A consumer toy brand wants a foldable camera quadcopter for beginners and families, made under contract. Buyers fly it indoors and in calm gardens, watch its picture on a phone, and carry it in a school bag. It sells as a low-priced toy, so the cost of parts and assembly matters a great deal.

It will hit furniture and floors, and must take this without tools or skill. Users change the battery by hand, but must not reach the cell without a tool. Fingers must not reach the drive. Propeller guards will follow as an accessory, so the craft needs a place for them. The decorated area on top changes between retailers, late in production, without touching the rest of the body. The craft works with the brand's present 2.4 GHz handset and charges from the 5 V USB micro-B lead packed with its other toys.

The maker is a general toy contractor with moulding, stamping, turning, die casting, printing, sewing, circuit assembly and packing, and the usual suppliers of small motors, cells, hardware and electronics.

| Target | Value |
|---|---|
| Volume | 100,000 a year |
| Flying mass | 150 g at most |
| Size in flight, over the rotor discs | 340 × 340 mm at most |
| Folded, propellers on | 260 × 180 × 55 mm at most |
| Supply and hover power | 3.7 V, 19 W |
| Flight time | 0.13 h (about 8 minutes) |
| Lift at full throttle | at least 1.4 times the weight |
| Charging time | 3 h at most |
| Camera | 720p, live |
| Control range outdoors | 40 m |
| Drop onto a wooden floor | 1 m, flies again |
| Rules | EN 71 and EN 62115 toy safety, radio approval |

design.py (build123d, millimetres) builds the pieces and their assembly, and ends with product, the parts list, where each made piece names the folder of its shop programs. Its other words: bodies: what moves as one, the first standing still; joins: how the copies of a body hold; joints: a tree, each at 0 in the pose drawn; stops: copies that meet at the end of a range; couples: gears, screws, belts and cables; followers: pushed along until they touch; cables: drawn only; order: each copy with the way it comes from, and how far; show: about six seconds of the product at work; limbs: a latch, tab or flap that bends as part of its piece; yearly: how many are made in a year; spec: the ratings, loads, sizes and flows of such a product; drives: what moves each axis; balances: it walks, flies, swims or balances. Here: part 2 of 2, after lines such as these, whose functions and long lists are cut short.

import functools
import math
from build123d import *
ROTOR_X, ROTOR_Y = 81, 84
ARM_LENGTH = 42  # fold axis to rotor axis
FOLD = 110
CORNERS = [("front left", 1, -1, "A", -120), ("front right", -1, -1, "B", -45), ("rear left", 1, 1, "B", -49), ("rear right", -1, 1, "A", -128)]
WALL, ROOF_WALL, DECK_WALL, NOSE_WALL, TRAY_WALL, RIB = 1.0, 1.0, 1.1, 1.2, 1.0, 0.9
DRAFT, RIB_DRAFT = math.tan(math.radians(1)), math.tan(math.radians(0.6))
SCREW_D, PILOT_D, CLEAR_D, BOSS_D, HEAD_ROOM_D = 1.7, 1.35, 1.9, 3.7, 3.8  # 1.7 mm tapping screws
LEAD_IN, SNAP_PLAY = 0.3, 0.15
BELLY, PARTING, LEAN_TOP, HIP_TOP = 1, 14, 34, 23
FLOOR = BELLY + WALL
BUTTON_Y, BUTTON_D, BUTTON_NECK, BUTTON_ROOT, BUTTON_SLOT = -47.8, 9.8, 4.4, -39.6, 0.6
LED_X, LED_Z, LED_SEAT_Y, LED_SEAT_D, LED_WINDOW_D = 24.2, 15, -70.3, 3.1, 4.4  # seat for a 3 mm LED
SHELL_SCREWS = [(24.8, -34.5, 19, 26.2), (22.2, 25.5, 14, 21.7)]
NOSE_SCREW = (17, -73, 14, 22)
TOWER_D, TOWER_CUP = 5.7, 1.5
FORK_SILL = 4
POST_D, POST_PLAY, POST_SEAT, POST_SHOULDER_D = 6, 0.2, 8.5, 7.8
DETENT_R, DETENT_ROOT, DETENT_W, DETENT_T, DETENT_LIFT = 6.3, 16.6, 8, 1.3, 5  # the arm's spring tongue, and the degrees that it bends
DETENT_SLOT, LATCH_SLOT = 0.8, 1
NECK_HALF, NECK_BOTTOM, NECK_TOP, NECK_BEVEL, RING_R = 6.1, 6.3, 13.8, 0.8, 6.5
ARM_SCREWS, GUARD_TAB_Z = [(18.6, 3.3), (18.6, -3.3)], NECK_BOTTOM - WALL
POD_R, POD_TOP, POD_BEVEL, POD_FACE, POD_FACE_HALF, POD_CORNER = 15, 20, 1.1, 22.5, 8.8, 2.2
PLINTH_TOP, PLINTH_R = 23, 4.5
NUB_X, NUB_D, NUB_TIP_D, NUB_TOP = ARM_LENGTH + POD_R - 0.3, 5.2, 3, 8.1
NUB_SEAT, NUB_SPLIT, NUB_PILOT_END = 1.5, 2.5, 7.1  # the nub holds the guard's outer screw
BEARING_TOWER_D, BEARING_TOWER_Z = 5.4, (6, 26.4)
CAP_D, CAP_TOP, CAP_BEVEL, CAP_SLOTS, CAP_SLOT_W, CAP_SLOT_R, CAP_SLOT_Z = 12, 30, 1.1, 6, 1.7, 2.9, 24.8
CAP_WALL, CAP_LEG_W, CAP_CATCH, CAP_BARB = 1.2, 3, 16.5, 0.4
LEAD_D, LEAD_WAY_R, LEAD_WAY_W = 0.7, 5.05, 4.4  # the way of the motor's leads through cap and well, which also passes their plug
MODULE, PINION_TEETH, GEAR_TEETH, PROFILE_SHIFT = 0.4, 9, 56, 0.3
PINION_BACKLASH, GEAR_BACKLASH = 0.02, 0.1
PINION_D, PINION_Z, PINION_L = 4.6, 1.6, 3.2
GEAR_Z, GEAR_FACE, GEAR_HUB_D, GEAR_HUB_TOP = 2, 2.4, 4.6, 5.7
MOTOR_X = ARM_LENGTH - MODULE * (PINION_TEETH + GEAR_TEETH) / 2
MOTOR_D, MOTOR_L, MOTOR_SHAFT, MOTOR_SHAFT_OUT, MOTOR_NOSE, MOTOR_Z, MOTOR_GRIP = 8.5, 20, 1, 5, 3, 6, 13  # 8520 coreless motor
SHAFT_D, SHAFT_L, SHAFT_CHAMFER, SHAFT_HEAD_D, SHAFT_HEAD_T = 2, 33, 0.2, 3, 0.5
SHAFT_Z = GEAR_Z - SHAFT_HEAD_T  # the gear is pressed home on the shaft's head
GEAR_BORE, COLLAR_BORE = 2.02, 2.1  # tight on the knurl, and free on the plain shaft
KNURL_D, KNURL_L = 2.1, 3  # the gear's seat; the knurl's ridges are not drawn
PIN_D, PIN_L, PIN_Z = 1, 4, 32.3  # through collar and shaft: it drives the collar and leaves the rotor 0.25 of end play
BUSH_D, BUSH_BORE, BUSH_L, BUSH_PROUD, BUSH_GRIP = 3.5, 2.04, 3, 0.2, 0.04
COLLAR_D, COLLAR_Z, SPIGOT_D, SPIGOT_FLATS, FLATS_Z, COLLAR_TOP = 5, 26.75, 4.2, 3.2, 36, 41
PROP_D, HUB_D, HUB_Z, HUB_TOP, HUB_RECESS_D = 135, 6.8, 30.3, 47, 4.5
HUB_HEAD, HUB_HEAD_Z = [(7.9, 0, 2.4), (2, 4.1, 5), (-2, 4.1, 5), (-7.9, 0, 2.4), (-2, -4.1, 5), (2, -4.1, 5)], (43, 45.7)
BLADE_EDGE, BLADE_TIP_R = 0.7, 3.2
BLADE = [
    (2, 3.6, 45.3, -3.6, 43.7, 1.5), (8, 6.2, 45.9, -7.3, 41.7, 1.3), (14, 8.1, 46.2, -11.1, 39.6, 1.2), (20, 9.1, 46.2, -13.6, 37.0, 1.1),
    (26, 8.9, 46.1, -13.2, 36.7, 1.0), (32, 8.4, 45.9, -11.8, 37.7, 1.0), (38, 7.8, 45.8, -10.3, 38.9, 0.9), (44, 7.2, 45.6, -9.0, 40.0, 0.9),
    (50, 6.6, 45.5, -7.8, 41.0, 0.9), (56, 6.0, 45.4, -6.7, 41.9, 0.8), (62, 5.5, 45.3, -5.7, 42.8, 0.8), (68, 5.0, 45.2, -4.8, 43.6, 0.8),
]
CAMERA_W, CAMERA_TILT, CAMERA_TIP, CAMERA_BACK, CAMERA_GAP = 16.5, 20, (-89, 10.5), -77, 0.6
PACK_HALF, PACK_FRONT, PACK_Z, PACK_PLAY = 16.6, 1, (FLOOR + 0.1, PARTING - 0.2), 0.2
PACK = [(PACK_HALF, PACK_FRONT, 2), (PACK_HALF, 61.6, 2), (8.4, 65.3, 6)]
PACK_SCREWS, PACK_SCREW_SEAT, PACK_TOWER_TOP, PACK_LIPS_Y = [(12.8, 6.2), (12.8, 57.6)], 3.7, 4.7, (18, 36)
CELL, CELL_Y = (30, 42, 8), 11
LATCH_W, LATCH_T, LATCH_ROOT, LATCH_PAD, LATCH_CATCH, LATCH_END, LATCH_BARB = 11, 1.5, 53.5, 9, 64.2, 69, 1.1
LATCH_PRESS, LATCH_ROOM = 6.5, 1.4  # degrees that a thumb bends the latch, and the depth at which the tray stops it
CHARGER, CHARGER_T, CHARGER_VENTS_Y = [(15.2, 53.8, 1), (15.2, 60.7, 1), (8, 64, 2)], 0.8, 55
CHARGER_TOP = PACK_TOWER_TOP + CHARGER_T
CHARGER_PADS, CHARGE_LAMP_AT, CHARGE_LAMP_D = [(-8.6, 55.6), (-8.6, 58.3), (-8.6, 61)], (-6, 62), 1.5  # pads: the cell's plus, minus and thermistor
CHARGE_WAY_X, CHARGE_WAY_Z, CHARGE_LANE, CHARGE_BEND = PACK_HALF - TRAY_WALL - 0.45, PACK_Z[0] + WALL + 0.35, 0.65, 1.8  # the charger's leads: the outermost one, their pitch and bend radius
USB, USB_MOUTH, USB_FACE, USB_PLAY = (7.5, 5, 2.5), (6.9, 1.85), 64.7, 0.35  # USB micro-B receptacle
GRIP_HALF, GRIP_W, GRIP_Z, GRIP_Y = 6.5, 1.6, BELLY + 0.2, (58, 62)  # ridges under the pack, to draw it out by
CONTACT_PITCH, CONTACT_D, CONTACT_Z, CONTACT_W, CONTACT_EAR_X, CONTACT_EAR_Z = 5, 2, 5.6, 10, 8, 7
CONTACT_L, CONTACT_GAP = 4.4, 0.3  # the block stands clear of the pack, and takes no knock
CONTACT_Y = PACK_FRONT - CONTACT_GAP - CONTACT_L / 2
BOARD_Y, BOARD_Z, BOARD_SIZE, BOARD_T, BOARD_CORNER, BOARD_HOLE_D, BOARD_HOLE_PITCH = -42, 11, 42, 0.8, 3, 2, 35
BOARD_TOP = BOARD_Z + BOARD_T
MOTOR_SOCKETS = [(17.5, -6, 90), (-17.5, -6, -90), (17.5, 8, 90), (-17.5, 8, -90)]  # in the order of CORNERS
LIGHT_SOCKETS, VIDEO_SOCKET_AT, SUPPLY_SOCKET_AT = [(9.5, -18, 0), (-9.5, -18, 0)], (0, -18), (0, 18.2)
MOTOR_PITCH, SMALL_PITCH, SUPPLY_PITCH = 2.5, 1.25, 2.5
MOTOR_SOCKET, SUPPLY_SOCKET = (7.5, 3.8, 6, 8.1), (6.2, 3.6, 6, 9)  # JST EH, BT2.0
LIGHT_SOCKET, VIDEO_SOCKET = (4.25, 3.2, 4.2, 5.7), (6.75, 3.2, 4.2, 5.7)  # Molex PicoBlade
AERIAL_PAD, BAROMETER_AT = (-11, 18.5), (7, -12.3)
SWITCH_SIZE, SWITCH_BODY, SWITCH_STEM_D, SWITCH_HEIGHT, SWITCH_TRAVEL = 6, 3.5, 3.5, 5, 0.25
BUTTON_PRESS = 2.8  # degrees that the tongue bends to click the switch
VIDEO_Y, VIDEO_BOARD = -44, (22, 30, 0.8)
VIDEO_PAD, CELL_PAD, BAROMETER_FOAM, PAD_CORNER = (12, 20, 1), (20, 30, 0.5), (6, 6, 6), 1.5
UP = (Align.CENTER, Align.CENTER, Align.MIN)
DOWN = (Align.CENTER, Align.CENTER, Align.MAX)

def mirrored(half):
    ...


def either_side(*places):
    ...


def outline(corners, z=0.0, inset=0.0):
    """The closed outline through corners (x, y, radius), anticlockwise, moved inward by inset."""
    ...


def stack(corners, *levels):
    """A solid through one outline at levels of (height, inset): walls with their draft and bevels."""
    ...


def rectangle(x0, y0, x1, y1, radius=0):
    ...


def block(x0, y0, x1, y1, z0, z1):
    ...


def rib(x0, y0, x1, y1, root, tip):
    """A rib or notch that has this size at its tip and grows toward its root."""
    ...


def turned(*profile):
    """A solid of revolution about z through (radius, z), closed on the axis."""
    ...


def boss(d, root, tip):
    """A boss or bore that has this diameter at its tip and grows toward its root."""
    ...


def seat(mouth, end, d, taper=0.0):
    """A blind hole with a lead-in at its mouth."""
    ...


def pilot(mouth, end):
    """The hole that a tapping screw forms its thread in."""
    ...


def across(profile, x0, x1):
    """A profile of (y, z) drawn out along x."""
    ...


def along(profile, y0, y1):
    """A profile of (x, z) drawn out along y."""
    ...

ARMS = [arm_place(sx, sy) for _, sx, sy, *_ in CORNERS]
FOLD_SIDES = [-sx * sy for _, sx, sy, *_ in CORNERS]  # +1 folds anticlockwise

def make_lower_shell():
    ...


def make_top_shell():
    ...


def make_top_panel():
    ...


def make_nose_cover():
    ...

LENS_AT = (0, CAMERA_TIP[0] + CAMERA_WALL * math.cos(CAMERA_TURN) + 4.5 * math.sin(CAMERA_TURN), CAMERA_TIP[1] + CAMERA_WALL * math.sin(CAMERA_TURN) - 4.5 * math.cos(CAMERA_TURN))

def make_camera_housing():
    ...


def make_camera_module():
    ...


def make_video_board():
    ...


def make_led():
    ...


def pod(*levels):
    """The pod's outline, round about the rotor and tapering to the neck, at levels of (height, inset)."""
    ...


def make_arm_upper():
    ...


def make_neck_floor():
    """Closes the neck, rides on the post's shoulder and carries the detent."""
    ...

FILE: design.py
def make_gear_guard():
    """The pod's foot, screwed at both ends. With it off and the collar's pin out, gear and shaft come out below."""
    lean, half, collar = (NECK_BOTTOM - WALL) * DRAFT, NECK_HALF - 0.1, HEAD_ROOM_D / 2 + RIB - 0.1
    with BuildPart() as guard:
        add(pod((0, 0.5), (0.5, 0), (WALL, 0)))
        add(pod((WALL / 2, WALL + 0.12), (WALL + 0.8, WALL + 0.16)).cut(pod((0, WALL + 0.16 + RIB), (3, WALL + 0.16 + RIB))) & block(POD_FACE + 4, -20, NUB_X - 3.5, 20, 0, 3))  # locating lip
        with Locations((NUB_X, 0, 0)):  # ear for the outer screw, whose head lies sunk in it
            add(turned((NUB_D / 2 - 0.3, 0), (NUB_D / 2, WALL - 0.25), (NUB_D / 2 - 0.03, NUB_SPLIT)))
            add(turned((NUB_D / 2 - RIB, 0), (NUB_D / 2 - RIB, NUB_SEAT), (CLEAR_D / 2, NUB_SEAT), (CLEAR_D / 2, NUB_SPLIT)), mode=Mode.SUBTRACT)
        riser = across([(-half - 0.12, WALL), (half + 0.12, WALL), (half + 0.05, NECK_BOTTOM), (-half - 0.05, NECK_BOTTOM)], 0, 40)
        add(riser & along([(POD_FACE, WALL), (POD_FACE + WALL, WALL), (POD_FACE + WALL - lean, NECK_BOTTOM), (POD_FACE - lean, NECK_BOTTOM)], -10, 10))
        add(block(ARM_SCREWS[0][0], -half - 0.05, POD_FACE + 0.3, half + 0.05, GUARD_TAB_Z, NECK_BOTTOM))
        with Locations(*ARM_SCREWS):  # collars round the screws' heads
            add(turned((collar - 0.03, GUARD_TAB_Z - 1.3), (collar, NECK_BOTTOM)))
            add(turned((HEAD_ROOM_D / 2 - 0.1, 0), (HEAD_ROOM_D / 2 - 0.1, GUARD_TAB_Z), (CLEAR_D / 2, GUARD_TAB_Z), (CLEAR_D / 2, NECK_BOTTOM)), mode=Mode.SUBTRACT)
        with Locations((ARM_LENGTH, 0, 0)), PolarLocations(8, 6, 30):  # vents
            Cylinder(2.5, WALL, align=UP, mode=Mode.SUBTRACT)
        with Locations((MOTOR_X, 0, 0)), GridLocations(1, 6, 1, 3):
            Cylinder(2, WALL, align=UP, mode=Mode.SUBTRACT)
    return guard.part


def cap_slots():
    slot = rib(CAP_SLOT_R, -CAP_SLOT_W / 2, CAP_D, CAP_SLOT_W / 2, CAP_TOP + 1, CAP_SLOT_Z)
    return [slot.rotate(Axis.Z, k * 360 / CAP_SLOTS) for k in range(CAP_SLOTS)]


def cap_body(wall=0.0):
    r = CAP_D / 2 - wall
    return turned((r, PLINTH_TOP), (r - 0.07, CAP_TOP - CAP_BEVEL - wall * 0.4), (r - 0.07 - CAP_BEVEL + wall * 0.6, CAP_TOP - wall))


def make_crown_cap():
    r, catch = CAP_D / 2, CAP_CATCH - SNAP_PLAY
    with BuildPart() as cap:
        add(cap_body())
        add(cap_body(CAP_WALL), mode=Mode.SUBTRACT)
        top = CAP_TOP - CAP_WALL
        groove = turned((LEAD_WAY_R + 0.2, PLINTH_TOP), (LEAD_WAY_R + 0.05, PLINTH_TOP + LEAD_IN), (LEAD_WAY_R, top - 1.2), (LEAD_WAY_R - 1, top - 0.1))
        add(groove & rib(-CAP_D, -LEAD_WAY_W / 2, 0, LEAD_WAY_W / 2, PLINTH_TOP, top), mode=Mode.SUBTRACT)  # for the motor's leads
        with PolarLocations(0, 2, 90):
            profile = [(r - CAP_WALL - 0.03, PLINTH_TOP + 0.5), (r - CAP_WALL + 0.06, catch - 1.7), (r, catch - 1.7), (r + 0.1 + CAP_BARB, catch - 0.5), (r + 0.1 + CAP_BARB, catch), (r, catch), (r - 0.08, PLINTH_TOP + 0.5)]
            add(along(profile, -3, 3) & rib(0, 0.1 - CAP_LEG_W / 2, 10, CAP_LEG_W / 2 - 0.1, PLINTH_TOP + 0.5, catch - 2))
            add(rib(MOTOR_D / 2 - 0.8, -CAP_WALL / 2, r - 0.8, CAP_WALL / 2, CAP_TOP - CAP_BEVEL + 0.3, MOTOR_Z + MOTOR_L + 0.2))  # keeps the motor down
        add(cap_slots(), mode=Mode.SUBTRACT)
    return cap.part


# Rotor drives
def toothed(teeth, shift, backlash, tip_d, first):
    """An involute spur outline, 20 degrees, with a tooth at the angle first."""
    pitch, pressure = MODULE * teeth / 2, math.radians(20)
    base, root, tip = pitch * math.cos(pressure), pitch - MODULE * (1.25 - shift), tip_d / 2
    involute = lambda a: math.tan(a) - a
    half = lambda r: (MODULE * (math.pi / 2 + 2 * shift * math.tan(pressure)) - backlash) / (2 * pitch) + involute(pressure) - involute(math.acos(min(base / r, 1)))
    at = lambda r, a: Vector(r * math.cos(a), r * math.sin(a))
    start, step, edges = max(base, root), 2 * math.pi / teeth, []
    middle = (start + tip) / 2
    for k in range(teeth):
        a = math.radians(first) + k * step
        for side in (-1, 1):
            edges.append(Edge.make_three_point_arc(*[at(r, a + side * half(r)) for r in (start, middle, tip)]))
            if root < base:
                edges.append(Edge.make_line(at(root, a + side * half(start)), at(start, a + side * half(start))))
        edges.append(Edge.make_three_point_arc(at(tip, a - half(tip)), at(tip, a), at(tip, a + half(tip))))
        edges.append(Edge.make_three_point_arc(at(root, a + half(start)), at(root, a + step / 2), at(root, a + step - half(start))))
    return Face(Wire(edges))


def make_pinion():
    with BuildPart() as pinion:
        extrude(toothed(PINION_TEETH, PROFILE_SHIFT, PINION_BACKLASH, PINION_D, 0), PINION_L, dir=(0, 0, 1))
        Cylinder(MOTOR_SHAFT / 2, PINION_L, align=UP, mode=Mode.SUBTRACT)
    return pinion.part


def make_spur_gear():
    tip_d, web = MODULE * (GEAR_TEETH + 2 - 2 * PROFILE_SHIFT), 0.9
    with BuildPart() as gear:
        extrude(toothed(GEAR_TEETH, -PROFILE_SHIFT, GEAR_BACKLASH, tip_d, 180 / GEAR_TEETH), GEAR_FACE, dir=(0, 0, 1))
        with Locations((0, 0, web)):
            Cylinder(tip_d / 2 - 2, GEAR_FACE, align=UP, mode=Mode.SUBTRACT)
        top = GEAR_HUB_TOP - GEAR_Z
        add(turned((GEAR_HUB_D / 2 + 0.05, 0), (GEAR_HUB_D / 2, top - 0.6), (BUSH_D / 2 - 0.1, top)))
        with PolarLocations(6.3, 6):
            Cylinder(2.4, web, align=UP, mode=Mode.SUBTRACT)
        add(seat(0, top, GEAR_BORE), mode=Mode.SUBTRACT)
    return gear.part


def shaft_profile():
    """The rotor shaft's radii and heights."""
    r, c, step = SHAFT_D / 2, SHAFT_CHAMFER, SHAFT_HEAD_T + KNURL_L
    return [(SHAFT_HEAD_D / 2 - c, 0), (SHAFT_HEAD_D / 2, c), (SHAFT_HEAD_D / 2, SHAFT_HEAD_T), (KNURL_D / 2, SHAFT_HEAD_T), (KNURL_D / 2, step), (r, step + LEAD_IN), (r, SHAFT_L - c), (r - c, SHAFT_L)]


def pin_hole(z, length):
    """The cross pin's hole, along x."""
    return Solid.make_cylinder(PIN_D / 2, length, Plane((-length / 2, 0, z), z_dir=(1, 0, 0)))


def make_rotor_shaft():  # knurled under the gear
    with BuildPart() as shaft:
        add(turned(*shaft_profile()))
        add(pin_hole(PIN_Z - SHAFT_Z, 2 * SHAFT_D), mode=Mode.SUBTRACT)
    return shaft.part


def make_cross_pin():  # without its slit
    with BuildPart() as pin:
        Cylinder(PIN_D / 2, PIN_L)
        chamfer(pin.edges().filter_by(GeomType.CIRCLE), 0.15)
        Cylinder(PIN_D / 2 - 0.2, PIN_L, mode=Mode.SUBTRACT)
    return pin.part


def flatted(d, flats, z0, z1):
    """The seat for the collar's driving end: round with two flats, narrowing upward."""
    return boss(d, z0, z1) & rib(-d, -flats / 2, d, flats / 2, z0, z1)


def make_drive_collar():
    """Slides on the shaft and is pinned to it; the propeller's hub covers the pin."""
    with BuildPart() as collar:
        r = SPIGOT_D / 2
        add(turned((BUSH_D / 2, COLLAR_Z), (COLLAR_D / 2, COLLAR_Z + 0.2), (COLLAR_D / 2 - 0.04, HUB_Z), (r + RIB_DRAFT * (COLLAR_TOP - HUB_Z), HUB_Z), (r, COLLAR_TOP - LEAD_IN), (r - LEAD_IN, COLLAR_TOP)))
        add([rib(-COLLAR_D, side * (SPIGOT_FLATS / 2 + 0.05), COLLAR_D, side * COLLAR_D, COLLAR_TOP, FLATS_Z) for side in (1, -1)], mode=Mode.SUBTRACT)
        end = SHAFT_Z + SHAFT_L + 0.4
        add([seat(COLLAR_Z, end, COLLAR_BORE), pilot(COLLAR_TOP, end), pin_hole(PIN_Z, COLLAR_D)], mode=Mode.SUBTRACT)
    return collar.part


def blade_line(row, lift=0.0, edge=0.0):
    """The four poles of a blade's camber line, or of a face that lies lift off it and edge at its ends."""
    r, y0, z0, y1, z1, _ = row
    inner = (lift - edge / 4) / 0.75
    return [Vector(r, y0, z0 + edge), Vector(r, y0 + (y1 - y0) * 0.3, z0 + (z1 - z0) * 0.05 + inner), Vector(r, y0 + (y1 - y0) * 0.68, z0 + (z1 - z0) * 0.5 + inner), Vector(r, y1, z1 + edge)]


@functools.cache
def blade():
    sections = []
    for row in BLADE:
        steep = math.hypot(1, (row[2] - row[4]) / (row[1] - row[3]))
        top, under = (blade_line(row, side * row[5] / 2 * steep, side * BLADE_EDGE / 2 * steep) for side in (1, -1))
        sections.append(Wire([Edge.make_bezier(*top), Edge.make_line(top[3], under[3]), Edge.make_bezier(*under[::-1]), Edge.make_line(under[0], top[0])]))
    tip, half = PROP_D / 2, BLADE[-1][1]
    plan = [(0, -20, 0), (tip - 8, -20, 0), (tip - 3.5, -half - 1, 0), (tip, -half + 1.6, BLADE_TIP_R), (tip, half - 1.6, BLADE_TIP_R), (tip - 3.5, half + 1, 0), (tip - 8, 20, 0), (0, 20, 0)]
    return (Solid.make_loft(sections) & stack(plan, (30, 0), (50, 0))).solid()


def make_propeller_b():
    """Turns anticlockwise, seen from above."""
    low, high = HUB_HEAD_Z
    with BuildPart() as propeller:
        add(stack(HUB_HEAD, (low, 0), (high, 0), (HUB_TOP, 0.8)))
        add(boss(HUB_D - 0.2, low, HUB_Z))
        with PolarLocations(0, 2):
            add(blade())
        play = 0.06
        add(turned((SPIGOT_D / 2 + 0.35, HUB_Z), (SPIGOT_D / 2 + play + 0.11, HUB_Z + LEAD_IN), (SPIGOT_D / 2 + play + 0.05, FLATS_Z + 0.2)), mode=Mode.SUBTRACT)
        add(flatted(SPIGOT_D + 2 * play, SPIGOT_FLATS + 2 * play, FLATS_Z + 0.2, COLLAR_TOP), mode=Mode.SUBTRACT)
        add(boss(HUB_RECESS_D - 0.1, HUB_TOP, COLLAR_TOP + WALL), mode=Mode.SUBTRACT)
        with Locations((0, 0, COLLAR_TOP)):
            Cylinder(CLEAR_D / 2, WALL, align=UP, mode=Mode.SUBTRACT)
    return propeller.part


def make_propeller_a():
    """Turns clockwise."""
    with BuildPart() as propeller:
        add(mirror(make_propeller_b(), Plane.XZ, mode=Mode.PRIVATE))
    return propeller.part


def make_motor_can():
    with BuildPart() as can:
        Cylinder(MOTOR_D / 2, MOTOR_L, align=DOWN)
        fillet(can.edges().group_by(Axis.Z)[-1], 0.4)
        Cylinder(MOTOR_NOSE / 2, 0.5, align=UP)
        with Locations((0, 0, -MOTOR_L)):
            Cylinder(MOTOR_D / 2 - 0.5, 0.8, mode=Mode.SUBTRACT)
        with Locations((0, 0, 0.5)):
            Hole(MOTOR_SHAFT / 2 + 0.03, MOTOR_L - 1.5)
    return can.part


def make_motor_shaft():
    with BuildPart() as shaft:
        with Locations((0, 0, MOTOR_SHAFT_OUT)):
            Cylinder(MOTOR_SHAFT / 2, MOTOR_SHAFT_OUT + MOTOR_L - 3, align=DOWN)
        chamfer(shaft.edges().group_by(Axis.Z)[-1], 0.1)
    return shaft.part


def make_bush():
    with BuildPart() as bush:
        Cylinder(BUSH_D / 2, BUSH_L, align=UP)
        chamfer(bush.edges().filter_by(GeomType.CIRCLE), 0.1)
        Cylinder(BUSH_BORE / 2, BUSH_L, align=UP, mode=Mode.SUBTRACT)
    return bush.part


def make_screw(length):
    with BuildPart() as screw:
        add(turned((0.15, -length), (SCREW_D / 2, 0.8 * SCREW_D - length), (SCREW_D / 2, 0), (1.6, 0), (1.6, 0.8), (1.1, 1.4)))
        with Locations((0, 0, 1.4)), PolarLocations(0, 2, 0, 180):
            Box(1.7, 0.4, 0.8, align=DOWN, mode=Mode.SUBTRACT)
    return screw.part


# Battery
LID_Z = PACK_Z[1] - WALL
SOCKET_FLANGE_Y = PACK_FRONT + TRAY_WALL + 0.25


def tray_body(wall=0.0):
    lean = (LID_Z - PACK_Z[0]) * RIB_DRAFT
    return stack(mirrored(PACK), (PACK_Z[0] + min(wall, WALL), wall + lean), (LID_Z, wall))


def tray_notches():
    """For the socket at the front and the latch at the rear."""
    return [rib(-CONTACT_W / 2 - 0.1, PACK_FRONT - 1, CONTACT_W / 2 + 0.1, PACK_FRONT + 2, LID_Z + 1, PACK_Z[0] + WALL),
            rib(-LATCH_W / 2 - 0.5, LATCH_CATCH - 1, LATCH_W / 2 + 0.5, LATCH_END, LID_Z + 1, PACK_Z[1] - LATCH_T - LATCH_ROOM)]


def tray_wells():
    """The wells that the pack's four screws are driven through."""
    well = turned((HEAD_ROOM_D / 2, PACK_Z[0]), (HEAD_ROOM_D / 2, PACK_SCREW_SEAT), (CLEAR_D / 2, PACK_SCREW_SEAT), (CLEAR_D / 2, PACK_TOWER_TOP))
    return [well.moved(Location(at)) for at in either_side(*PACK_SCREWS)]


def tray_windows():
    """For a USB micro-B plug and for the charge lamp, in the rear wall."""
    with BuildPart() as windows:
        with BuildSketch(Plane.XZ.offset(1 - LATCH_CATCH)):
            with Locations((0, CHARGER_TOP + USB[2] / 2)):
                RectangleRounded(USB[0] + 2 * USB_PLAY, USB[2] + 2 * USB_PLAY, 0.6)
            with Locations((CHARGE_LAMP_AT[0], CHARGER_TOP + CHARGE_LAMP_D / 2)):
                Circle(CHARGE_LAMP_D / 2)
        extrude(amount=LATCH_CATCH - LATCH_END)
    return windows.part


def pack_vents(z):
    """Narrow slots that let the cell cool, through the wall that begins at z."""
    return [stack(rectangle(x - 0.8, y - 4, x + 0.8, y + 4, 0.7), (z, 0), (z + WALL, 0)) for (x,) in either_side((2,), (6,), (12,)) for y in (17, 27, 37)]


def make_battery_tray():
    floor = PACK_Z[0] + WALL
    with BuildPart() as tray:
        add(tray_body())
        add([tray_body(TRAY_WALL), *tray_notches()], mode=Mode.SUBTRACT)
        for side in (1, -1):  # back the socket's flange
            add(rib(side * (CONTACT_W / 2 + 0.3), SOCKET_FLANGE_Y + WALL + 0.15, side * (CONTACT_W / 2 + 0.3 + TRAY_WALL), SOCKET_FLANGE_Y + 5, floor - 0.3, floor + 5))
        add([rib(-GRIP_HALF, y - GRIP_W / 2, GRIP_HALF, y + GRIP_W / 2, floor - 0.3, GRIP_Z) for y in GRIP_Y])
        for x, y in either_side(*PACK_SCREWS):  # screw towers, joined to the side walls
            add(boss(TOWER_D, floor - 0.3, PACK_TOWER_TOP).moved(Location((x, y))))
            add(rib(x, y - 2, math.copysign(PACK_HALF - TRAY_WALL / 2, x), y + 2, floor - 0.3, PACK_TOWER_TOP))
        add([*tray_wells(), tray_windows()], mode=Mode.SUBTRACT)
        add(pack_vents(PACK_Z[0]), mode=Mode.SUBTRACT)
        with Locations((0, CHARGER_VENTS_Y, PACK_Z[0])), GridLocations(4, 1, 4, 1):
            Cylinder(1.1, WALL, align=UP, mode=Mode.SUBTRACT)
    return tray.part


def make_battery_lid():
    top, half, under = PACK_Z[1], LATCH_W / 2, PACK_Z[1] - LATCH_T
    inner = PACK_HALF - TRAY_WALL - 0.1
    with BuildPart() as lid:
        add(stack(mirrored(PACK), (LID_Z, 0), (top - 0.4, 0.02), (top, 0.4)))
        add(block(-inner, LATCH_ROOT - LATCH_PAD, inner, PACK_SCREWS[1][1], under, LID_Z))  # a stiff root for the latch, from wall to wall
        add(block(-half - LATCH_SLOT, LATCH_ROOT, half + LATCH_SLOT, LATCH_END, under, top), mode=Mode.SUBTRACT)
        add(across([(LATCH_ROOT, under), (LATCH_END, under), (LATCH_END, top + LATCH_BARB), (LATCH_END - 1.5, top + LATCH_BARB), (LATCH_END - 2, top), (LATCH_CATCH, top),
                    (LATCH_CATCH, top + LATCH_BARB), (LATCH_CATCH - 0.6, top + LATCH_BARB), (LATCH_CATCH - 3.6, top), (LATCH_ROOT, top)], -half, half))
        add(pack_vents(LID_Z), mode=Mode.SUBTRACT)
        for side in (1, -1):  # locating lips
            add([rib(side * (inner - RIB), y, side * inner, y + 6, LID_Z + 0.3, LID_Z - 1.2) for y in PACK_LIPS_Y])
        for screw, foot in zip(PACK_SCREWS, (PACK_TOWER_TOP, CHARGER_TOP)):  # the rear bosses clamp the charge board
            with Locations(*either_side(screw)):
                add(boss(BOSS_D, LID_Z + 0.3, foot))
                add(pilot(foot, LID_Z), mode=Mode.SUBTRACT)
        add(rib(-3, PACK_FRONT + 4, 3, PACK_FRONT + 4 + RIB, LID_Z + 0.3, PACK_Z[0] + WALL + 5.05))  # holds the socket down
        add(rib(-CONTACT_W / 2, PACK_FRONT + 0.1, CONTACT_W / 2, PACK_FRONT + 0.1 + RIB, LID_Z + 0.3, PACK_Z[0] + WALL + 5.05))
    return lid.part


def make_charge_board():
    with BuildPart() as board:
        extrude(Face(outline(mirrored(CHARGER))), CHARGER_T, dir=(0, 0, 1))
        with Locations(*either_side(PACK_SCREWS[1])):
            Cylinder(BOARD_HOLE_D / 2, CHARGER_T, align=UP, mode=Mode.SUBTRACT)
    return board.part


def make_charge_socket():  # without its pins
    width, length, height = USB
    with BuildPart() as socket:
        with BuildSketch(Plane.XZ), Locations((0, height / 2)):
            RectangleRounded(width, height, 0.6)
        extrude(amount=length)
        with BuildSketch(Plane.XZ), Locations((0, height / 2)):
            RectangleRounded(*USB_MOUTH, 0.4)
            with Locations((0, 0.3)):
                Rectangle(5, 0.6, mode=Mode.SUBTRACT)  # tongue
        extrude(amount=3.5, mode=Mode.SUBTRACT)
    return socket.part


def make_cell():
    with BuildPart() as cell:
        Box(*CELL, align=(Align.CENTER, Align.MIN, Align.MIN))
        fillet(cell.edges().filter_by(Axis.Y), 2)
    return cell.part


def make_battery_socket():
    floor = PACK_Z[0] + WALL
    with BuildPart() as socket:
        add(block(-CONTACT_W / 2, PACK_FRONT, CONTACT_W / 2, PACK_FRONT + 7, floor, floor + 5))
        add(block(-CONTACT_W / 2 - 2, SOCKET_FLANGE_Y, CONTACT_W / 2 + 2, SOCKET_FLANGE_Y + WALL, floor, floor + 5))
        with Locations(Plane.XZ.offset(-PACK_FRONT)), Locations(*either_side((CONTACT_PITCH / 2, CONTACT_Z))):
            CounterSinkHole(CONTACT_D / 2, CONTACT_D / 2 + LEAD_IN, 5.5, 90)
    return socket.part


def make_contact_block():
    face = PACK_FRONT - CONTACT_GAP
    with BuildPart() as contacts:
        add(block(-CONTACT_W / 2, face - CONTACT_L, CONTACT_W / 2, face, FLOOR + 0.5, CONTACT_EAR_Z + WALL))
        add(block(-CONTACT_EAR_X - 2.2, face - CONTACT_L, CONTACT_EAR_X + 2.2, face, CONTACT_EAR_Z, CONTACT_EAR_Z + WALL))
        with Locations(*either_side((CONTACT_EAR_X, CONTACT_Y, CONTACT_EAR_Z))):
            Cylinder(CLEAR_D / 2, 3, mode=Mode.SUBTRACT)
        with Locations(*[Location((x, face, CONTACT_Z), (-90, 0, 0)) for (x,) in either_side((CONTACT_PITCH / 2,))]):
            add(turned((CONTACT_D / 2, 0), (CONTACT_D / 2, 4.6), (CONTACT_D / 2 - 0.4, 5)))
    return contacts.part


def make_pad(width, length, thickness):
    with BuildPart() as pad:
        with BuildSketch():
            RectangleRounded(width, length, PAD_CORNER)
        extrude(amount=thickness)
    return pad.part


def make_video_pad():
    return make_pad(*VIDEO_PAD)


def make_cell_pad():
    """Slotted like the tray's floor, so that air reaches the cell."""
    with BuildPart() as pad:
        add(make_pad(*CELL_PAD))
        with Locations((0, -CELL_Y - CELL[1] / 2, 0)):
            add(pack_vents(-0.2), mode=Mode.SUBTRACT)
    return pad.part


def make_barometer_foam():
    """Open-cell foam, adhesive on top only: it sticks to the top shell, and the sensor sinks into its dry underside and breathes through it."""
    return make_pad(*BAROMETER_FOAM)


# Flight board
def make_flight_board():
    with BuildPart() as board:
        with BuildSketch():
            RectangleRounded(BOARD_SIZE, BOARD_SIZE, BOARD_CORNER)
            with GridLocations(BOARD_HOLE_PITCH, BOARD_HOLE_PITCH, 2, 2):
                Circle(BOARD_HOLE_D / 2, mode=Mode.SUBTRACT)
        extrude(amount=BOARD_T)
    return board.part


def make_socket(width, depth, height, _):  # without its pins
    with BuildPart() as socket:
        Box(width, depth, height, align=UP)
        with Locations((0, 0, height * 0.3)):
            Box(width - 1.2, depth - 1.2, height, align=UP, mode=Mode.SUBTRACT)
            with Locations((0, -depth / 2, 0)):
                Box(1.2, 2, height, align=UP, mode=Mode.SUBTRACT)  # keyway
    return socket.part


def make_plug(width, depth, height, top):
    with BuildPart() as plug:
        add(block(0.58 - width / 2, 0.6 - depth / 2, width / 2 - 0.58, depth / 2 - 0.6, height * 0.3, top))
        add(block(-0.5, -depth / 2, 0.5, 0, height * 0.3, top))  # key
        add(block(-width / 2, 0.6 - depth / 2, width / 2, depth / 2 - 0.6, top - 0.8, top))  # finger ledge
    return plug.part


def make_switch():
    with BuildPart() as switch:
        Box(SWITCH_SIZE, SWITCH_SIZE, SWITCH_BODY, align=UP)
        with Locations((0, 0, SWITCH_BODY)):
            Hole(SWITCH_STEM_D / 2 + 0.05, 2 + SWITCH_TRAVEL)
    return switch.part


def make_switch_stem():
    with BuildPart() as stem:
        with Locations((0, 0, SWITCH_HEIGHT)):
            Cylinder(SWITCH_STEM_D / 2, SWITCH_HEIGHT - SWITCH_BODY + 2, align=DOWN)
    return stem.part


def on_board(x, y, angle=0):
    return Location((x, BOARD_Y + y, BOARD_TOP), (0, 0, angle))


def from_below(x, y, z):
    return Location((x, y, z), (180, 0, 0))


ROTORS = [Location((sx * ROTOR_X, sy * ROTOR_Y, 0), (0, 0, angle)) for _, sx, sy, _, angle in CORNERS]

if __name__ == "__main__":
    arm_upper, neck_floor, gear_guard, crown_cap, bush = make_arm_upper(), make_neck_floor(), make_gear_guard(), make_crown_cap(), make_bush()
    can, motor_shaft, pinion, gear, rotor_shaft, collar = make_motor_can(), make_motor_shaft(), make_pinion(), make_spur_gear(), make_rotor_shaft(), make_drive_collar()
    propeller_a, propeller_b, led = make_propeller_a(), make_propeller_b(), make_led()
    long_screw, short_screw, cross_pin = make_screw(6), make_screw(5), make_cross_pin()
    motor_socket, motor_plug, light_socket, light_plug = make_socket(*MOTOR_SOCKET), make_plug(*MOTOR_SOCKET), make_socket(*LIGHT_SOCKET), make_plug(*LIGHT_SOCKET)
    bush_heights = (BEARING_TOWER_Z[0] - BUSH_PROUD, BEARING_TOWER_Z[1] + BUSH_PROUD - BUSH_L)
    assembly = Compound(children=[
        Location() * make_lower_shell(),  # Lower shell-1
        Location() * make_top_shell(),  # Top shell-1
        Location() * make_top_panel(),  # Top panel-1
        Location() * make_nose_cover(),  # Nose cover-1
        Location() * make_camera_housing(),  # Camera housing-1
        Location(LENS_AT, (90 + CAMERA_TILT, 0, 0)) * make_camera_module(),  # Camera module-1
        Location((0, VIDEO_Y, FLOOR)) * make_video_pad(),  # Video pad-1
        Location((0, VIDEO_Y, FLOOR + VIDEO_PAD[2])) * make_video_board(),  # Video board-1
        *[Location(at, (90, 0, 90)) * led for at in either_side((LED_X, LED_SEAT_Y + 1, LED_Z))],  # Light
        Location() * make_contact_block(),  # Contact block-1
        Location((0, BOARD_Y, BOARD_Z)) * make_flight_board(),  # Flight board-1
        on_board(0, BUTTON_Y - BOARD_Y) * make_switch(),  # Power switch-1
        on_board(0, BUTTON_Y - BOARD_Y) * make_switch_stem(),  # Switch stem-1
        on_board(*BAROMETER_AT) * make_barometer_foam(),  # Barometer foam-1
        *[on_board(*at) * motor_socket for at in MOTOR_SOCKETS],  # Motor socket
        *[on_board(*at) * motor_plug for at in MOTOR_SOCKETS],  # Motor plug
        *[on_board(*at) * light_socket for at in LIGHT_SOCKETS],  # Small socket
        *[on_board(*at) * light_plug for at in LIGHT_SOCKETS],  # Small plug
        on_board(*VIDEO_SOCKET_AT) * make_socket(*VIDEO_SOCKET),  # Video socket-1
        on_board(*VIDEO_SOCKET_AT) * make_plug(*VIDEO_SOCKET),  # Video plug-1
        on_board(*SUPPLY_SOCKET_AT) * make_socket(*SUPPLY_SOCKET),  # Supply socket-1
        on_board(*SUPPLY_SOCKET_AT) * make_plug(*SUPPLY_SOCKET),  # Supply plug-1
        Location() * make_battery_tray(),  # Battery tray-1
        Location() * make_battery_lid(),  # Battery lid-1
        Location() * make_battery_socket(),  # Battery socket-1
        Location((0, CELL_Y + CELL[1] / 2, PACK_Z[0] + WALL)) * make_cell_pad(),  # Cell pad-1
        Location((0, CELL_Y, PACK_Z[0] + WALL + CELL_PAD[2])) * make_cell(),  # Cell-1
        Location((0, 0, PACK_TOWER_TOP)) * make_charge_board(),  # Charge board-1
        Location((0, USB_FACE, CHARGER_TOP)) * make_charge_socket(),  # Charge socket-1
        *[from_below(x, y, PACK_SCREW_SEAT) * long_screw for x, y in either_side(*PACK_SCREWS)],  # Pack screw
        *[arm * arm_upper for arm in ARMS],  # Arm upper
        *[arm * neck_floor for arm in ARMS],  # Neck floor
        *[arm * gear_guard for arm in ARMS],  # Gear guard
        *[arm * Location((MOTOR_X, 0, 0)) * crown_cap for arm in ARMS],  # Crown cap
        *[arm * from_below(MOTOR_X, 0, MOTOR_Z) * can for arm in ARMS],  # Motor can
        *[arm * from_below(MOTOR_X, 0, MOTOR_Z) * motor_shaft for arm in ARMS],  # Motor shaft
        *[arm * Location((MOTOR_X, 0, PINION_Z)) * pinion for arm in ARMS],  # Pinion
        *[arm * Location((ARM_LENGTH, 0, z)) * bush for arm in ARMS for z in bush_heights],  # Bush
        *[arm * Location((ARM_LENGTH, 0, GEAR_Z)) * gear for arm in ARMS],  # Spur gear

        *[rotor * Location((0, 0, SHAFT_Z)) * rotor_shaft for rotor in ROTORS],  # Rotor shaft
        *[rotor * collar for rotor in ROTORS],  # Drive collar
        *[rotor * Location((0, 0, PIN_Z), (0, 90, 0)) * cross_pin for rotor in ROTORS],  # Cross pin
        *[rotor * propeller_a for rotor, corner in zip(ROTORS, CORNERS) if corner[3] == "A"],  # Propeller A
        *[rotor * propeller_b for rotor, corner in zip(ROTORS, CORNERS) if corner[3] == "B"],  # Propeller B
        *[rotor * Location((0, 0, COLLAR_TOP + WALL)) * long_screw for rotor in ROTORS],  # Propeller screw
        *[arm * from_below(x, y, GUARD_TAB_Z) * long_screw for arm in ARMS for x, y in ARM_SCREWS],  # Arm screw
        *[arm * from_below(NUB_X, 0, NUB_SEAT) * short_screw for arm in ARMS],  # Guard screw
        *[arm * from_below(0, 0, POST_SEAT - WALL) * long_screw for arm in ARMS],  # Pivot screw
        *[from_below(x, y, height - WALL) * long_screw for x, y, height, _ in either_side(*SHELL_SCREWS, NOSE_SCREW)],  # Shell screw
        *[on_board(sx * BOARD_HOLE_PITCH / 2, sy * BOARD_HOLE_PITCH / 2) * long_screw for sx in (1, -1) for sy in (1, -1)],  # Board screw
        *[Location(at) * short_screw for at in either_side((CONTACT_EAR_X, CONTACT_Y, CONTACT_EAR_Z + WALL))],  # Contact screw
    ])


# Product
BLACK = "#2b282e plastic"
MOTOR = "coreless motor 8.5 x 20, 3.7 V, 46000 rpm, 2.2 A, with brass pinion of 9 teeth, module 0.4, and 180 mm leads"
SWITCH = "tact switch 1TS009, 6 mm square, 5 high, sprung by its dome, 1.6 N"


def moulded(folder, material="ABS", finish=BLACK):
    return {"folder": folder, "material": material, "finish": finish}


def copies(name, count):
    return [f"{name}-{k}" for k in range(1, count + 1)]


def point(place, *local):
    return [round(v, 2) for v in (place * Location(local)).position]


def way(place, *local):
    return [round(v, 3) for v in (place * Location(local)).position - place.position]


pieces = {
    "Lower shell": moulded("lower_shell"), "Top shell": moulded("top_shell"), "Top panel": moulded("top_panel"), "Nose cover": moulded("nose_cover"),
    "Camera housing": moulded("camera_housing"), "Arm upper": moulded("arm_upper"), "Gear guard": moulded("gear_guard"), "Crown cap": moulded("crown_cap"),
    "Neck floor": moulded("neck_floor", "acetal (POM)"), "Propeller A": moulded("propeller_a", "PP"), "Propeller B": moulded("propeller_b", "PP"),
    "Spur gear": moulded("spur_gear", "acetal (POM)", "white plastic"), "Drive collar": moulded("drive_collar", "acetal (POM)", "white plastic"),
    "Battery tray": moulded("battery_tray"), "Battery lid": moulded("battery_lid"),
    "Rotor shaft": {"folder": "rotor_shaft", "material": "stainless steel 304", "finish": "steel"},
    "Flight board": {"folder": "flight_board", "material": "FR4", "finish": "black"},
    "Charge board": {"folder": "charge_board", "material": "FR4", "finish": "green"},
    "Video pad": {"folder": "video_pad", "material": "foam", "finish": "grey foam"},
    "Cell pad": {"folder": "cell_pad", "material": "foam", "finish": "grey foam"},
    "Barometer foam": {"folder": "barometer_foam", "material": "foam", "finish": "grey foam"},
    "Motor can": {"bought": MOTOR, "material": "steel, nickel plated", "finish": "nickel", "grams": 5.47},
    "Motor shaft": {"bought": MOTOR, "material": "stainless steel", "finish": "steel", "grams": 0.18},
    "Pinion": {"bought": MOTOR, "material": "brass", "finish": "brass", "grams": 0.3},
    "Bush": {"bought": "sintered bronze bush 2 x 3.5 x 3, oil-filled", "material": "sintered bronze", "finish": "bronze", "grams": 0.13},
    "Cross pin": {"bought": "slotted spring pin ISO 8752 1 x 4", "material": "spring steel", "finish": "blackened steel", "grams": 0.02},
    "Charge socket": {"bought": "USB micro-B receptacle Amphenol 10118194, 5 V, 1.8 A", "material": "steel and plastic", "finish": "nickel", "grams": 0.2},
    "Cell": {"bought": "lithium polymer pouch cell 803040, 3.7 V, 850 mAh, 25 C, with protection board (15 A, 2.8 to 4.25 V) and thermistor", "material": "cell in aluminium foil", "finish": "aluminium", "grams": 19},
    "Battery socket": {"bought": "battery socket, 2 poles, 2 mm brass sleeves at 5 mm, 15 A", "material": "brass in nylon", "finish": "black plastic", "grams": 0.7},
    "Contact block": {"bought": "battery contact block, 2 brass pins 2 mm at 5 mm, 15 A", "material": "brass in nylon", "finish": "black plastic", "grams": 0.7},
    "Camera module": {"bought": "camera lens module 720p, 6.5 x 6.5, on a ribbon", "material": "plastic and glass", "finish": "black plastic", "grams": 0.3},
    "Video board": {"bought": "Wi-Fi video module 2.4 GHz, 3.7 V 0.8 W, with serial port and wire aerial", "material": "FR4", "finish": "dark green plastic", "grams": 2},
    "Light": {"bought": "LED 3", "finish": "clear"},
    "Power switch": {"bought": SWITCH, "material": "plastic and steel", "finish": "black plastic", "grams": 0.17},
    "Switch stem": {"bought": SWITCH, "material": "plastic", "finish": "black plastic", "grams": 0.03},
    "Motor socket": {"bought": "JST EH socket B2B-EH-A, 2 poles, 3 A", "material": "brass in nylon", "finish": "white plastic", "grams": 0.16},
    "Motor plug": {"bought": "JST EH plug EHR-2, 2 poles, 3 A", "material": "bronze in nylon", "finish": "white plastic", "grams": 0.13},
    "Supply socket": {"bought": "BT2.0 board socket, 2 poles, keyed, 9 A, 15 A in bursts", "material": "brass in nylon", "finish": "white plastic", "grams": 0.25},
    "Supply plug": {"bought": "BT2.0 plug, 2 poles, keyed, 9 A, 15 A in bursts", "material": "brass in nylon", "finish": "white plastic", "grams": 0.25},
    "Video socket": {"bought": "Molex PicoBlade socket 53047-0410, 4 poles, 1 A", "material": "brass in nylon", "finish": "white plastic", "grams": 0.09},
    "Video plug": {"bought": "Molex PicoBlade plug 51021-0400, 4 poles, 1 A", "material": "bronze in nylon", "finish": "white plastic", "grams": 0.07},
    "Small socket": {"bought": "Molex PicoBlade socket 53047-0210, 2 poles, 1 A", "material": "brass in nylon", "finish": "white plastic", "grams": 0.05},
    "Small plug": {"bought": "Molex PicoBlade plug 51021-0200, 2 poles, 1 A", "material": "bronze in nylon", "finish": "white plastic", "grams": 0.04},
    **{name: {"bought": "TAPPING 1.7x6"} for name in ("Propeller screw", "Arm screw", "Pivot screw", "Shell screw", "Board screw", "Pack screw")},
    **{name: {"bought": "TAPPING 1.7x5"} for name in ("Contact screw", "Guard screw")},
}

PACK_COPIES = ["Battery tray-1", "Battery lid-1", "Battery socket-1", "Cell pad-1", "Cell-1", "Charge board-1", "Charge socket-1", *copies("Pack screw", 4)]
SOCKETS, PLUGS = ([*copies(f"Motor {part}", 4), *copies(f"Small {part}", 2), f"Video {part}-1", f"Supply {part}-1"] for part in ("socket", "plug"))
bodies = {"fuselage": ["Lower shell-1"], "battery": PACK_COPIES, "switch stem": ["Switch stem-1"]}
joins = [
    ["Top panel-1", "Top shell-1", "snap"], ["Camera module-1", "Camera housing-1", "glue"], ["Video pad-1", "Lower shell-1", "glue"], ["Video board-1", "Video pad-1", "glue"],
    *[[light, "Lower shell-1", "glue"] for light in copies("Light", 2)], ["Barometer foam-1", "Top shell-1", "glue"],
    *[[part, "Flight board-1", "solder"] for part in ["Power switch-1", *SOCKETS]], ["Charge socket-1", "Charge board-1", "solder"],
    # The plugs are held by their friction locks and pull out by hand
    *[[plug, socket, "press"] for plug, socket in zip(PLUGS, SOCKETS)],
    ["Cell pad-1", "Battery tray-1", "glue"], ["Cell-1", "Cell pad-1", "glue"],
]
joints = [{"name": "battery", "type": "slide", "on": "fuselage", "moves": "battery", "at": [0, PACK_FRONT, CONTACT_Z], "axis": [0, 1, 0], "range": [0, 66], "comes_out": True,
           "after": {"battery latch": LATCH_PRESS}, "holds_by": ["battery latch", "Top shell-1"]},
          {"name": "power switch", "type": "slide", "on": "fuselage", "moves": "switch stem", "at": [0, BUTTON_Y, BOARD_TOP + SWITCH_HEIGHT], "axis": [0, 0, -1], "range": [0, SWITCH_TRAVEL]}]
limbs = [{"name": "battery latch", "of": "Battery lid-1", "box": [[-LATCH_W / 2 - 0.5, LATCH_ROOT, PACK_Z[1] - LATCH_T - 0.5], [LATCH_W / 2 + 0.5, LATCH_END + 1, PARTING + 2]],
          "at": [0, LATCH_ROOT, PACK_Z[1] - LATCH_T / 2], "axis": [-1, 0, 0], "range": [0, LATCH_PRESS]},
         {"name": "power button", "of": "Top shell-1", "box": [[-BUTTON_D / 2 - 0.1, BUTTON_Y - BUTTON_D / 2 - 0.1, PARTING], [BUTTON_D / 2 + 0.1, BUTTON_ROOT, LEAN_TOP]],
          "at": [0, BUTTON_ROOT, 31.2], "axis": [1, 0, 0], "range": [0, BUTTON_PRESS]}]
stops = [{"joint": "battery", "at": 0, "between": ["Battery tray-1", "Lower shell-1"]}]
followers = [{"joint": "power switch", "between": ["Switch stem-1", "power button"], "toward": -1}]
couples, drives, arm_groups, propellers = [], [], [], []

# Supply rails and what they feed:
#   USB, 5 V and 0.4 A, into the pack's charge socket: charger U1 on the charge board, with a lamp; three wires to the cell's plus, minus and thermistor.
#   VBAT, 3.7 V from the cell, 5 A in hover and 9 A at full throttle: cell leads, battery socket, contact block, two AWG 22 silicone wires, the supply plug, the flight board's planes.
#   Each motor, 2.2 A at full throttle and 3 A at most: its own MOSFET Q1 to Q4 with a flywheel diode and a 20 milliohm shunt, an EH socket, and two leads through root, fold and neck.
#     Blocked, its 0.45 ohm would draw 8 A. The controller reads each shunt, shortens the pulses to hold 3 A, and stops all motors after 0.3 s at that limit.
#     Cut-off without the controller: a quad AND gate passes the pulses to Q1 to Q4 only while the controller's main loop retriggers a one-shot of 0.1 s.
#     Four comparators on the filtered shunts latch the gate shut after 0.5 s above 4 A (80 mV), until the battery is taken out.
#   Lights, 10 mA each: MOSFET Q5, a small socket and two wires each.
#   Video board, 0.2 A: high-side MOSFET Q6, the video socket and four wires (plus, ground, and the controller's serial port both ways); its ribbon feeds the lens module.
#   3.0 V, 40 mA, from regulator U5: controller, radio, gyro, barometer and the motors' cut-off, all on the flight board.
#   The power button SW1 wakes and stops the controller; stopped, the pull-down resistors hold every MOSFET off.
HERE = Location()
cables = []


def cable(d, colour, *stations):
    cables.append({"d": d, "finish": f"{colour} plastic", "through": [[body, point(place, *at), way(place, *heading)] for body, place, at, heading in stations]})


for k, ((name, sx, sy, hand, _), arm, rotor, side, socket) in enumerate(zip(CORNERS, ARMS, ROTORS, FOLD_SIDES, MOTOR_SOCKETS), 1):
    propeller = f"Propeller {hand}-{sum(c[3] == hand for c in CORNERS[:k])}"
    bushes, screws = [f"Bush-{2 * k - 1}", f"Bush-{2 * k}"], [f"Arm screw-{2 * k - 1}", f"Arm screw-{2 * k}", f"Guard screw-{k}"]
    upper, lower, guard, cap, can_, spindle, pinion_, gear_, shaft, collar_, pin = (
        f"{piece}-{k}" for piece in ("Arm upper", "Neck floor", "Gear guard", "Crown cap", "Motor can", "Motor shaft", "Pinion", "Spur gear", "Rotor shaft", "Drive collar", "Cross pin"))
    propellers.append(propeller)
    bodies[f"{name} arm"] = [upper, lower, guard, cap, can_, *bushes, *screws]
    bodies[f"{name} rotor"] = [shaft, gear_, collar_, pin, propeller, f"Propeller screw-{k}"]
    bodies[f"{name} motor"] = [spindle, pinion_]
    joins += [*[[b, upper, "press"] for b in bushes], [can_, upper, "press"], [cap, upper, "snap"], [gear_, shaft, "press"], [pin, shaft, "press"]]
    turning = [0, 0, 1 if hand == "B" else -1]
    joints += [
        {"name": f"{name} fold", "type": "hinge", "on": "fuselage", "moves": f"{name} arm", "at": point(arm, 0, 0, 10), "axis": [0, 0, side], "range": [0, FOLD], "holds_by": [f"{name} detent", "Lower shell-1"]},
        {"name": f"{name} rotor", "type": "hinge", "on": f"{name} arm", "moves": f"{name} rotor", "at": point(arm, ARM_LENGTH, 0, 16), "axis": turning},
        {"name": f"{name} motor", "type": "hinge", "on": f"{name} arm", "moves": f"{name} motor", "at": point(arm, MOTOR_X, 0, 16), "axis": turning},
    ]
    stops += [{"joint": f"{name} fold", "at": at, "between": [upper, "Lower shell-1"]} for at in (0, FOLD)]
    couples.append({"follows": f"{name} motor", "drive": f"{name} rotor", "ratio": -GEAR_TEETH / PINION_TEETH, "between": [pinion_, gear_]})
    # Hover takes 4.6 mN m at 4,200 rpm and 1.3 A. At 3.7 V the rotor reaches 5,400 rpm, and the four lift 1.6 times the weight.
    drives.append({"joint": f"{name} rotor", "by": [can_, spindle], "rated": 0.0047, "peak": 0.008, "speed": 39000, "brake": False})
    limbs.append({"name": f"{name} detent", "of": lower, "box": [[DETENT_R - 1.5, -DETENT_W / 2 - 0.4, FORK_SILL], [DETENT_ROOT, DETENT_W / 2 + 0.4, NECK_BOTTOM + DETENT_T + 0.5]],
                  "at": point(arm, DETENT_ROOT, 0, NECK_BOTTOM + DETENT_T / 2), "axis": way(arm, 0, 1, 0), "range": [0, DETENT_LIFT]})
    followers.append({"joint": f"{name} detent", "between": [f"{name} detent", "Lower shell-1"], "toward": -1})
    arm_groups += [
        {"group": f"{name} gear", "steps": [{"put": [shaft]}, {"put": [gear_], "from": [0, 0, 1], "travel": 36}]},
        # The motor's plug goes down the empty well ahead of it, and its leads are laid in the open neck.
        {"group": f"{name} arm", "steps": [
            {"put": [upper]}, {"put": [bushes[0]], "from": [0, 0, -1], "travel": 12}, {"put": [bushes[1]], "from": [0, 0, 1], "travel": 8},
            {"put": [can_, spindle, pinion_], "from": [0, 0, 1], "travel": 28}, {"put": [cap], "from": [0, 0, 1], "travel": 16},
            {"put": [f"@{name} gear"], "from": [0, 0, -1], "travel": 38}, {"put": [collar_], "from": [0, 0, 1], "travel": 12},
            {"put": [pin], "from": way(rotor, 1, 0, 0), "travel": 6},
            {"put": [lower], "from": [0, 0, -1], "travel": 12}, {"put": [guard], "from": [0, 0, -1], "travel": 12}, {"put": screws, "from": [0, 0, -1], "travel": 12}]},
    ]
    on_arm, plug_top = f"{name} arm", BOARD_TOP + MOTOR_SOCKET[3]
    for lane, colour in enumerate(("red", "blue") if hand == "A" else ("white", "black")):
        v, z, pole = (lane - 0.5) * 2.6, 9.4 + lane, BOARD_Y + socket[1] + sx * (lane - 0.5) * MOTOR_PITCH
        down, rear = MOTOR_X - math.sqrt((MOTOR_D / 2 + LEAD_D / 2 + 0.05) ** 2 - v * v), MOTOR_Z + MOTOR_L
        x = sx * abs(socket[0])
        inside = ([((sx * 23.5, pole, 17), (-sx * 0.1, 0, 1)), ((sx * 20.3, pole, 23), (-sx, 0, 0))] if sy < 0 else
                  [((sx * 18.3, 30, z), (0, -1, 0)), ((sx * 18.3, 0, z), (0, -1, 0)), ((x, -16, 19 + lane), (0, -1, 0.7)), ((x, pole + 3, 23 + lane), (0, -1, 0))])
        cable(LEAD_D, colour,
              (on_arm, arm, (down + 5, v, rear - 0.4), (0, 0, 1)), (on_arm, arm, (down + 2.5, v, rear + 2.3), (-1, 0, 0)), (on_arm, arm, (down, v, rear - 0.3), (0, 0, -1)),
              (on_arm, arm, (down, v, z + 3.2), (0, 0, -1)), (on_arm, arm, (20.5, v * 0.4, z), (-1, 0, 0)), (on_arm, arm, (17, side * 0.8, z), (-1, side * 0.3, 0)),
              (on_arm, arm, (11, side * 4, z), (-1, side * 0.1, 0)), (on_arm, arm, (0, side * 4.6, z), (-1, 0, 0)), ("fuselage", arm, (-12, side * 2, z), (-1, -side * 0.4, 0)),
              ("fuselage", arm, (-20, sy * side * -1, z), (-1, 0, 0)),
              *[("fuselage", HERE, at, heading) for at, heading in inside], ("fuselage", HERE, (x, pole, plug_top), (0, 0, -1)))

small_top, supply_top, supply_y = BOARD_TOP + LIGHT_SOCKET[3], BOARD_TOP + SUPPLY_SOCKET[3], BOARD_Y + SUPPLY_SOCKET_AT[1]
for pole, colour in ((1, "red"), (-1, "black")):
    x, pin_x, leg = pole * CONTACT_PITCH / 2, pole * SUPPLY_PITCH / 2, pole * SMALL_PITCH / 2
    cable(1.6, colour, ("battery", HERE, (x, CELL_Y, CONTACT_Z), (0, -1, 0)), ("battery", HERE, (x, PACK_FRONT + 7, CONTACT_Z), (0, -1, 0)))
    cable(1.6, colour, ("fuselage", HERE, (x, CONTACT_Y - CONTACT_L / 2, CONTACT_Z), (0, -1, 0)), ("fuselage", HERE, (x, supply_y + 11, 14), (0, 0, 1)),
          ("fuselage", HERE, (pin_x, supply_y + 11, supply_top), (0, 0, 1)), ("fuselage", HERE, (pin_x, supply_y + 5.5, supply_top + 5.5), (0, -1, 0)), ("fuselage", HERE, (pin_x, supply_y, supply_top), (0, 0, -1)))
    for sx, (px, py, _) in zip((1, -1), LIGHT_SOCKETS):
        cable(0.6, colour, ("fuselage", HERE, (sx * LED_X, LED_SEAT_Y + 5, LED_Z + pole * 1.25), (0, 1, 0)), ("fuselage", HERE, (sx * 20, BOARD_Y + py, 18 + pole * 0.8), (-sx, 0, 0.4)),
              ("fuselage", HERE, (px + sx * 2.6 - leg, BOARD_Y + py, 20.2 + pole * 0.4), (-sx, 0, 0)), ("fuselage", HERE, (px - leg, BOARD_Y + py, small_top), (0, 0, -1)))
for k, colour in enumerate(("red", "black", "yellow", "white")):
    x = (k - 1.5) * SMALL_PITCH
    cable(0.6, colour, ("fuselage", HERE, (x, BOARD_Y + VIDEO_SOCKET_AT[1], small_top), (0, 0, 1)), ("fuselage", HERE, (1 + x, -63, 20.4), (0.3, -1, 0)),
          ("fuselage", HERE, (5 + x, -66, 12), (0.3, 0, -1)), ("fuselage", HERE, (8 + x, -61, 6.8), (0, 1, -0.2)), ("fuselage", HERE, (8 + x, -57, FLOOR + VIDEO_PAD[2] + VIDEO_BOARD[2]), (0, 0, -1)))
# The charger's leads lie in the tray's corner under the cell's rounded edge, which leaves the cell's face room to swell, and reach their pads from below
for (px, py), colour, (inward, up) in zip(CHARGER_PADS, ("red", "black", "white"), ((0, 1), (0, 0), (1, 0))):
    x, z, loop = inward * CHARGE_LANE - CHARGE_WAY_X, CHARGE_WAY_Z + up * CHARGE_LANE, CHARGE_BEND + (1 - up) * CHARGE_LANE
    tower_x, tower_y, wide = -PACK_SCREWS[1][0], PACK_SCREWS[1][1], TOWER_D / 2 + 0.35 + inward * CHARGE_LANE
    stations = [((x + 1.5, CELL_Y, z + 2 * loop), (0, -1, 0)), ((x + 0.2, CELL_Y - loop, z + loop), (-0.3, 0, -1)), ((x, CELL_Y, z), (0, 1, 0)),
                ((x, tower_y - wide - CHARGE_BEND - 0.2, z), (0, 1, 0)), ((tower_x, tower_y - wide, z), (1, 0, 0))]
    if up:
        stations += [((px, py, PACK_TOWER_TOP), (1, 0.6, 0.5))]
    else:
        stations += [((tower_x + wide + 0.2, tower_y - 1.2, z), (0.3, 1, 0)), ((px, py, PACK_TOWER_TOP), (0.3, 1, 1))]
    cable(0.6, colour, *[("battery", HERE, at, heading) for at, heading in stations])
LENS = Location(LENS_AT, (90 + CAMERA_TILT, 0, 0))
cable(0.3, "amber", ("fuselage", LENS, (0, 0, -5), (0, 0, -1)), ("fuselage", HERE, (0, -68, 7.5), (0, 1, -0.4)), ("fuselage", HERE, (0, VIDEO_Y - 13.75, 4.4), (0, 1, 0)))
# Quarter-wave wire aerials of the radio and of the video board: their far ends are open
cable(0.6, "white", ("fuselage", HERE, (AERIAL_PAD[0], BOARD_Y + AERIAL_PAD[1], BOARD_TOP), (0, 0, 1)), ("fuselage", HERE, (AERIAL_PAD[0], -18, 18), (0, 1, 0)), ("fuselage", HERE, (AERIAL_PAD[0], 3, 18), (0, 1, 0)))
cable(0.6, "grey", ("fuselage", HERE, (-9, VIDEO_Y + 13, FLOOR + VIDEO_PAD[2] + VIDEO_BOARD[2]), (0, 0, 1)), ("fuselage", HERE, (-9.5, VIDEO_Y + 16, 6.5), (-0.1, 1, 0)), ("fuselage", HERE, (-10, -6, 4), (0, 1, 0)))

ABOVE, BELOW = [0, 0, 1], [0, 0, -1]
order = [
    {"put": ["Lower shell-1"]},
    {"put": copies("Light", 2), "path": [[0, 5, 0], [0, 0, 15]]},
    {"put": ["Contact block-1"], "from": ABOVE, "travel": 20}, {"put": copies("Contact screw", 2), "from": ABOVE, "travel": 20},
    {"put": ["Video pad-1"], "from": ABOVE, "travel": 20}, {"put": ["Video board-1"], "from": ABOVE, "travel": 20},
    {"group": "camera", "steps": [{"put": ["Camera housing-1"]}, {"put": ["Camera module-1"], "from": [0, 1, 0], "travel": 14}]},
    {"put": ["@camera"], "from": ABOVE, "travel": 22},
    *arm_groups,
    *[{"put": [f"@{name} arm"], "from": ABOVE, "travel": 22} for name, *_ in CORNERS],
    {"group": "flight board", "steps": [
        {"put": ["Flight board-1"]}, {"put": ["Power switch-1", "Switch stem-1"], "from": ABOVE, "travel": 12},
        {"put": SOCKETS, "from": ABOVE, "travel": 12}]},
    {"put": ["@flight board"], "from": ABOVE, "travel": 20}, {"put": copies("Board screw", 4), "from": ABOVE, "travel": 18},
    {"put": PLUGS, "from": ABOVE, "travel": 14},
    {"group": "top", "steps": [{"put": ["Top shell-1"]}, {"put": ["Top panel-1"], "from": ABOVE, "travel": 14}, {"put": ["Barometer foam-1"], "from": BELOW, "travel": 12}]},
    {"put": ["@top"], "from": ABOVE, "travel": 26}, {"put": ["Nose cover-1"], "from": ABOVE, "travel": 22},
    {"put": copies("Pivot screw", 4) + copies("Shell screw", 6), "from": BELOW, "travel": 28},
    {"put": propellers, "from": ABOVE, "travel": 16}, {"put": copies("Propeller screw", 4), "from": ABOVE, "travel": 14},
    {"group": "charger", "steps": [{"put": ["Charge board-1"]}, {"put": ["Charge socket-1"], "from": ABOVE, "travel": 6}]},
    {"group": "battery", "steps": [
        {"put": ["Battery tray-1"]}, {"put": ["@charger"], "path": [[0, -1.5, 0], [0, 0, 12]]}, {"put": ["Cell pad-1", "Battery socket-1"], "from": ABOVE, "travel": 14}, {"put": ["Cell-1"], "from": ABOVE, "travel": 14},
        {"put": ["Battery lid-1"], "from": ABOVE, "travel": 12}, {"put": copies("Pack screw", 4), "from": BELOW, "travel": 12}]},
    {"put": ["@battery"], "from": [0, 1, 0], "travel": 70},
]


STOWED = 35  # the propellers lie side by side at this angle while the arms fold


def folded(fold):
    """All four arms at that fold, with the propellers kept parallel."""
    move = {}
    for (name, _, _, hand, rest), side in zip(CORNERS, FOLD_SIDES):
        move[f"{name} fold"] = fold
        move[f"{name} rotor"] = (1 if hand == "B" else -1) * ((STOWED - rest + 90) % 180 - 90 - side * fold)
    return move


product = {
    "name": "Foldable camera quadcopter",
    "yearly": 100000,
    "pieces": pieces, "bodies": bodies, "joins": joins, "joints": joints, "limbs": limbs, "followers": followers, "stops": stops, "couples": couples, "drives": drives,
    "balances": True,
    "cables": cables,
    "order": order,
    "show": [
        {"move": folded(0), "seconds": 0.4}, {"move": folded(FOLD), "seconds": 1.2}, {"move": folded(0), "seconds": 1.2},
        {"move": {"power button": BUTTON_PRESS}, "seconds": 0.2}, {"move": {"power button": 0}, "seconds": 0.2}, {"light": True, "seconds": 0.3},
        {"move": {f"{name} rotor": 2880 for name, *_ in CORNERS}, "seconds": 3, "steady": True},
    ],
    "spec": {"grams": 126, "volts": 3.7, "watts": 19, "run_hours": 0.13},
}
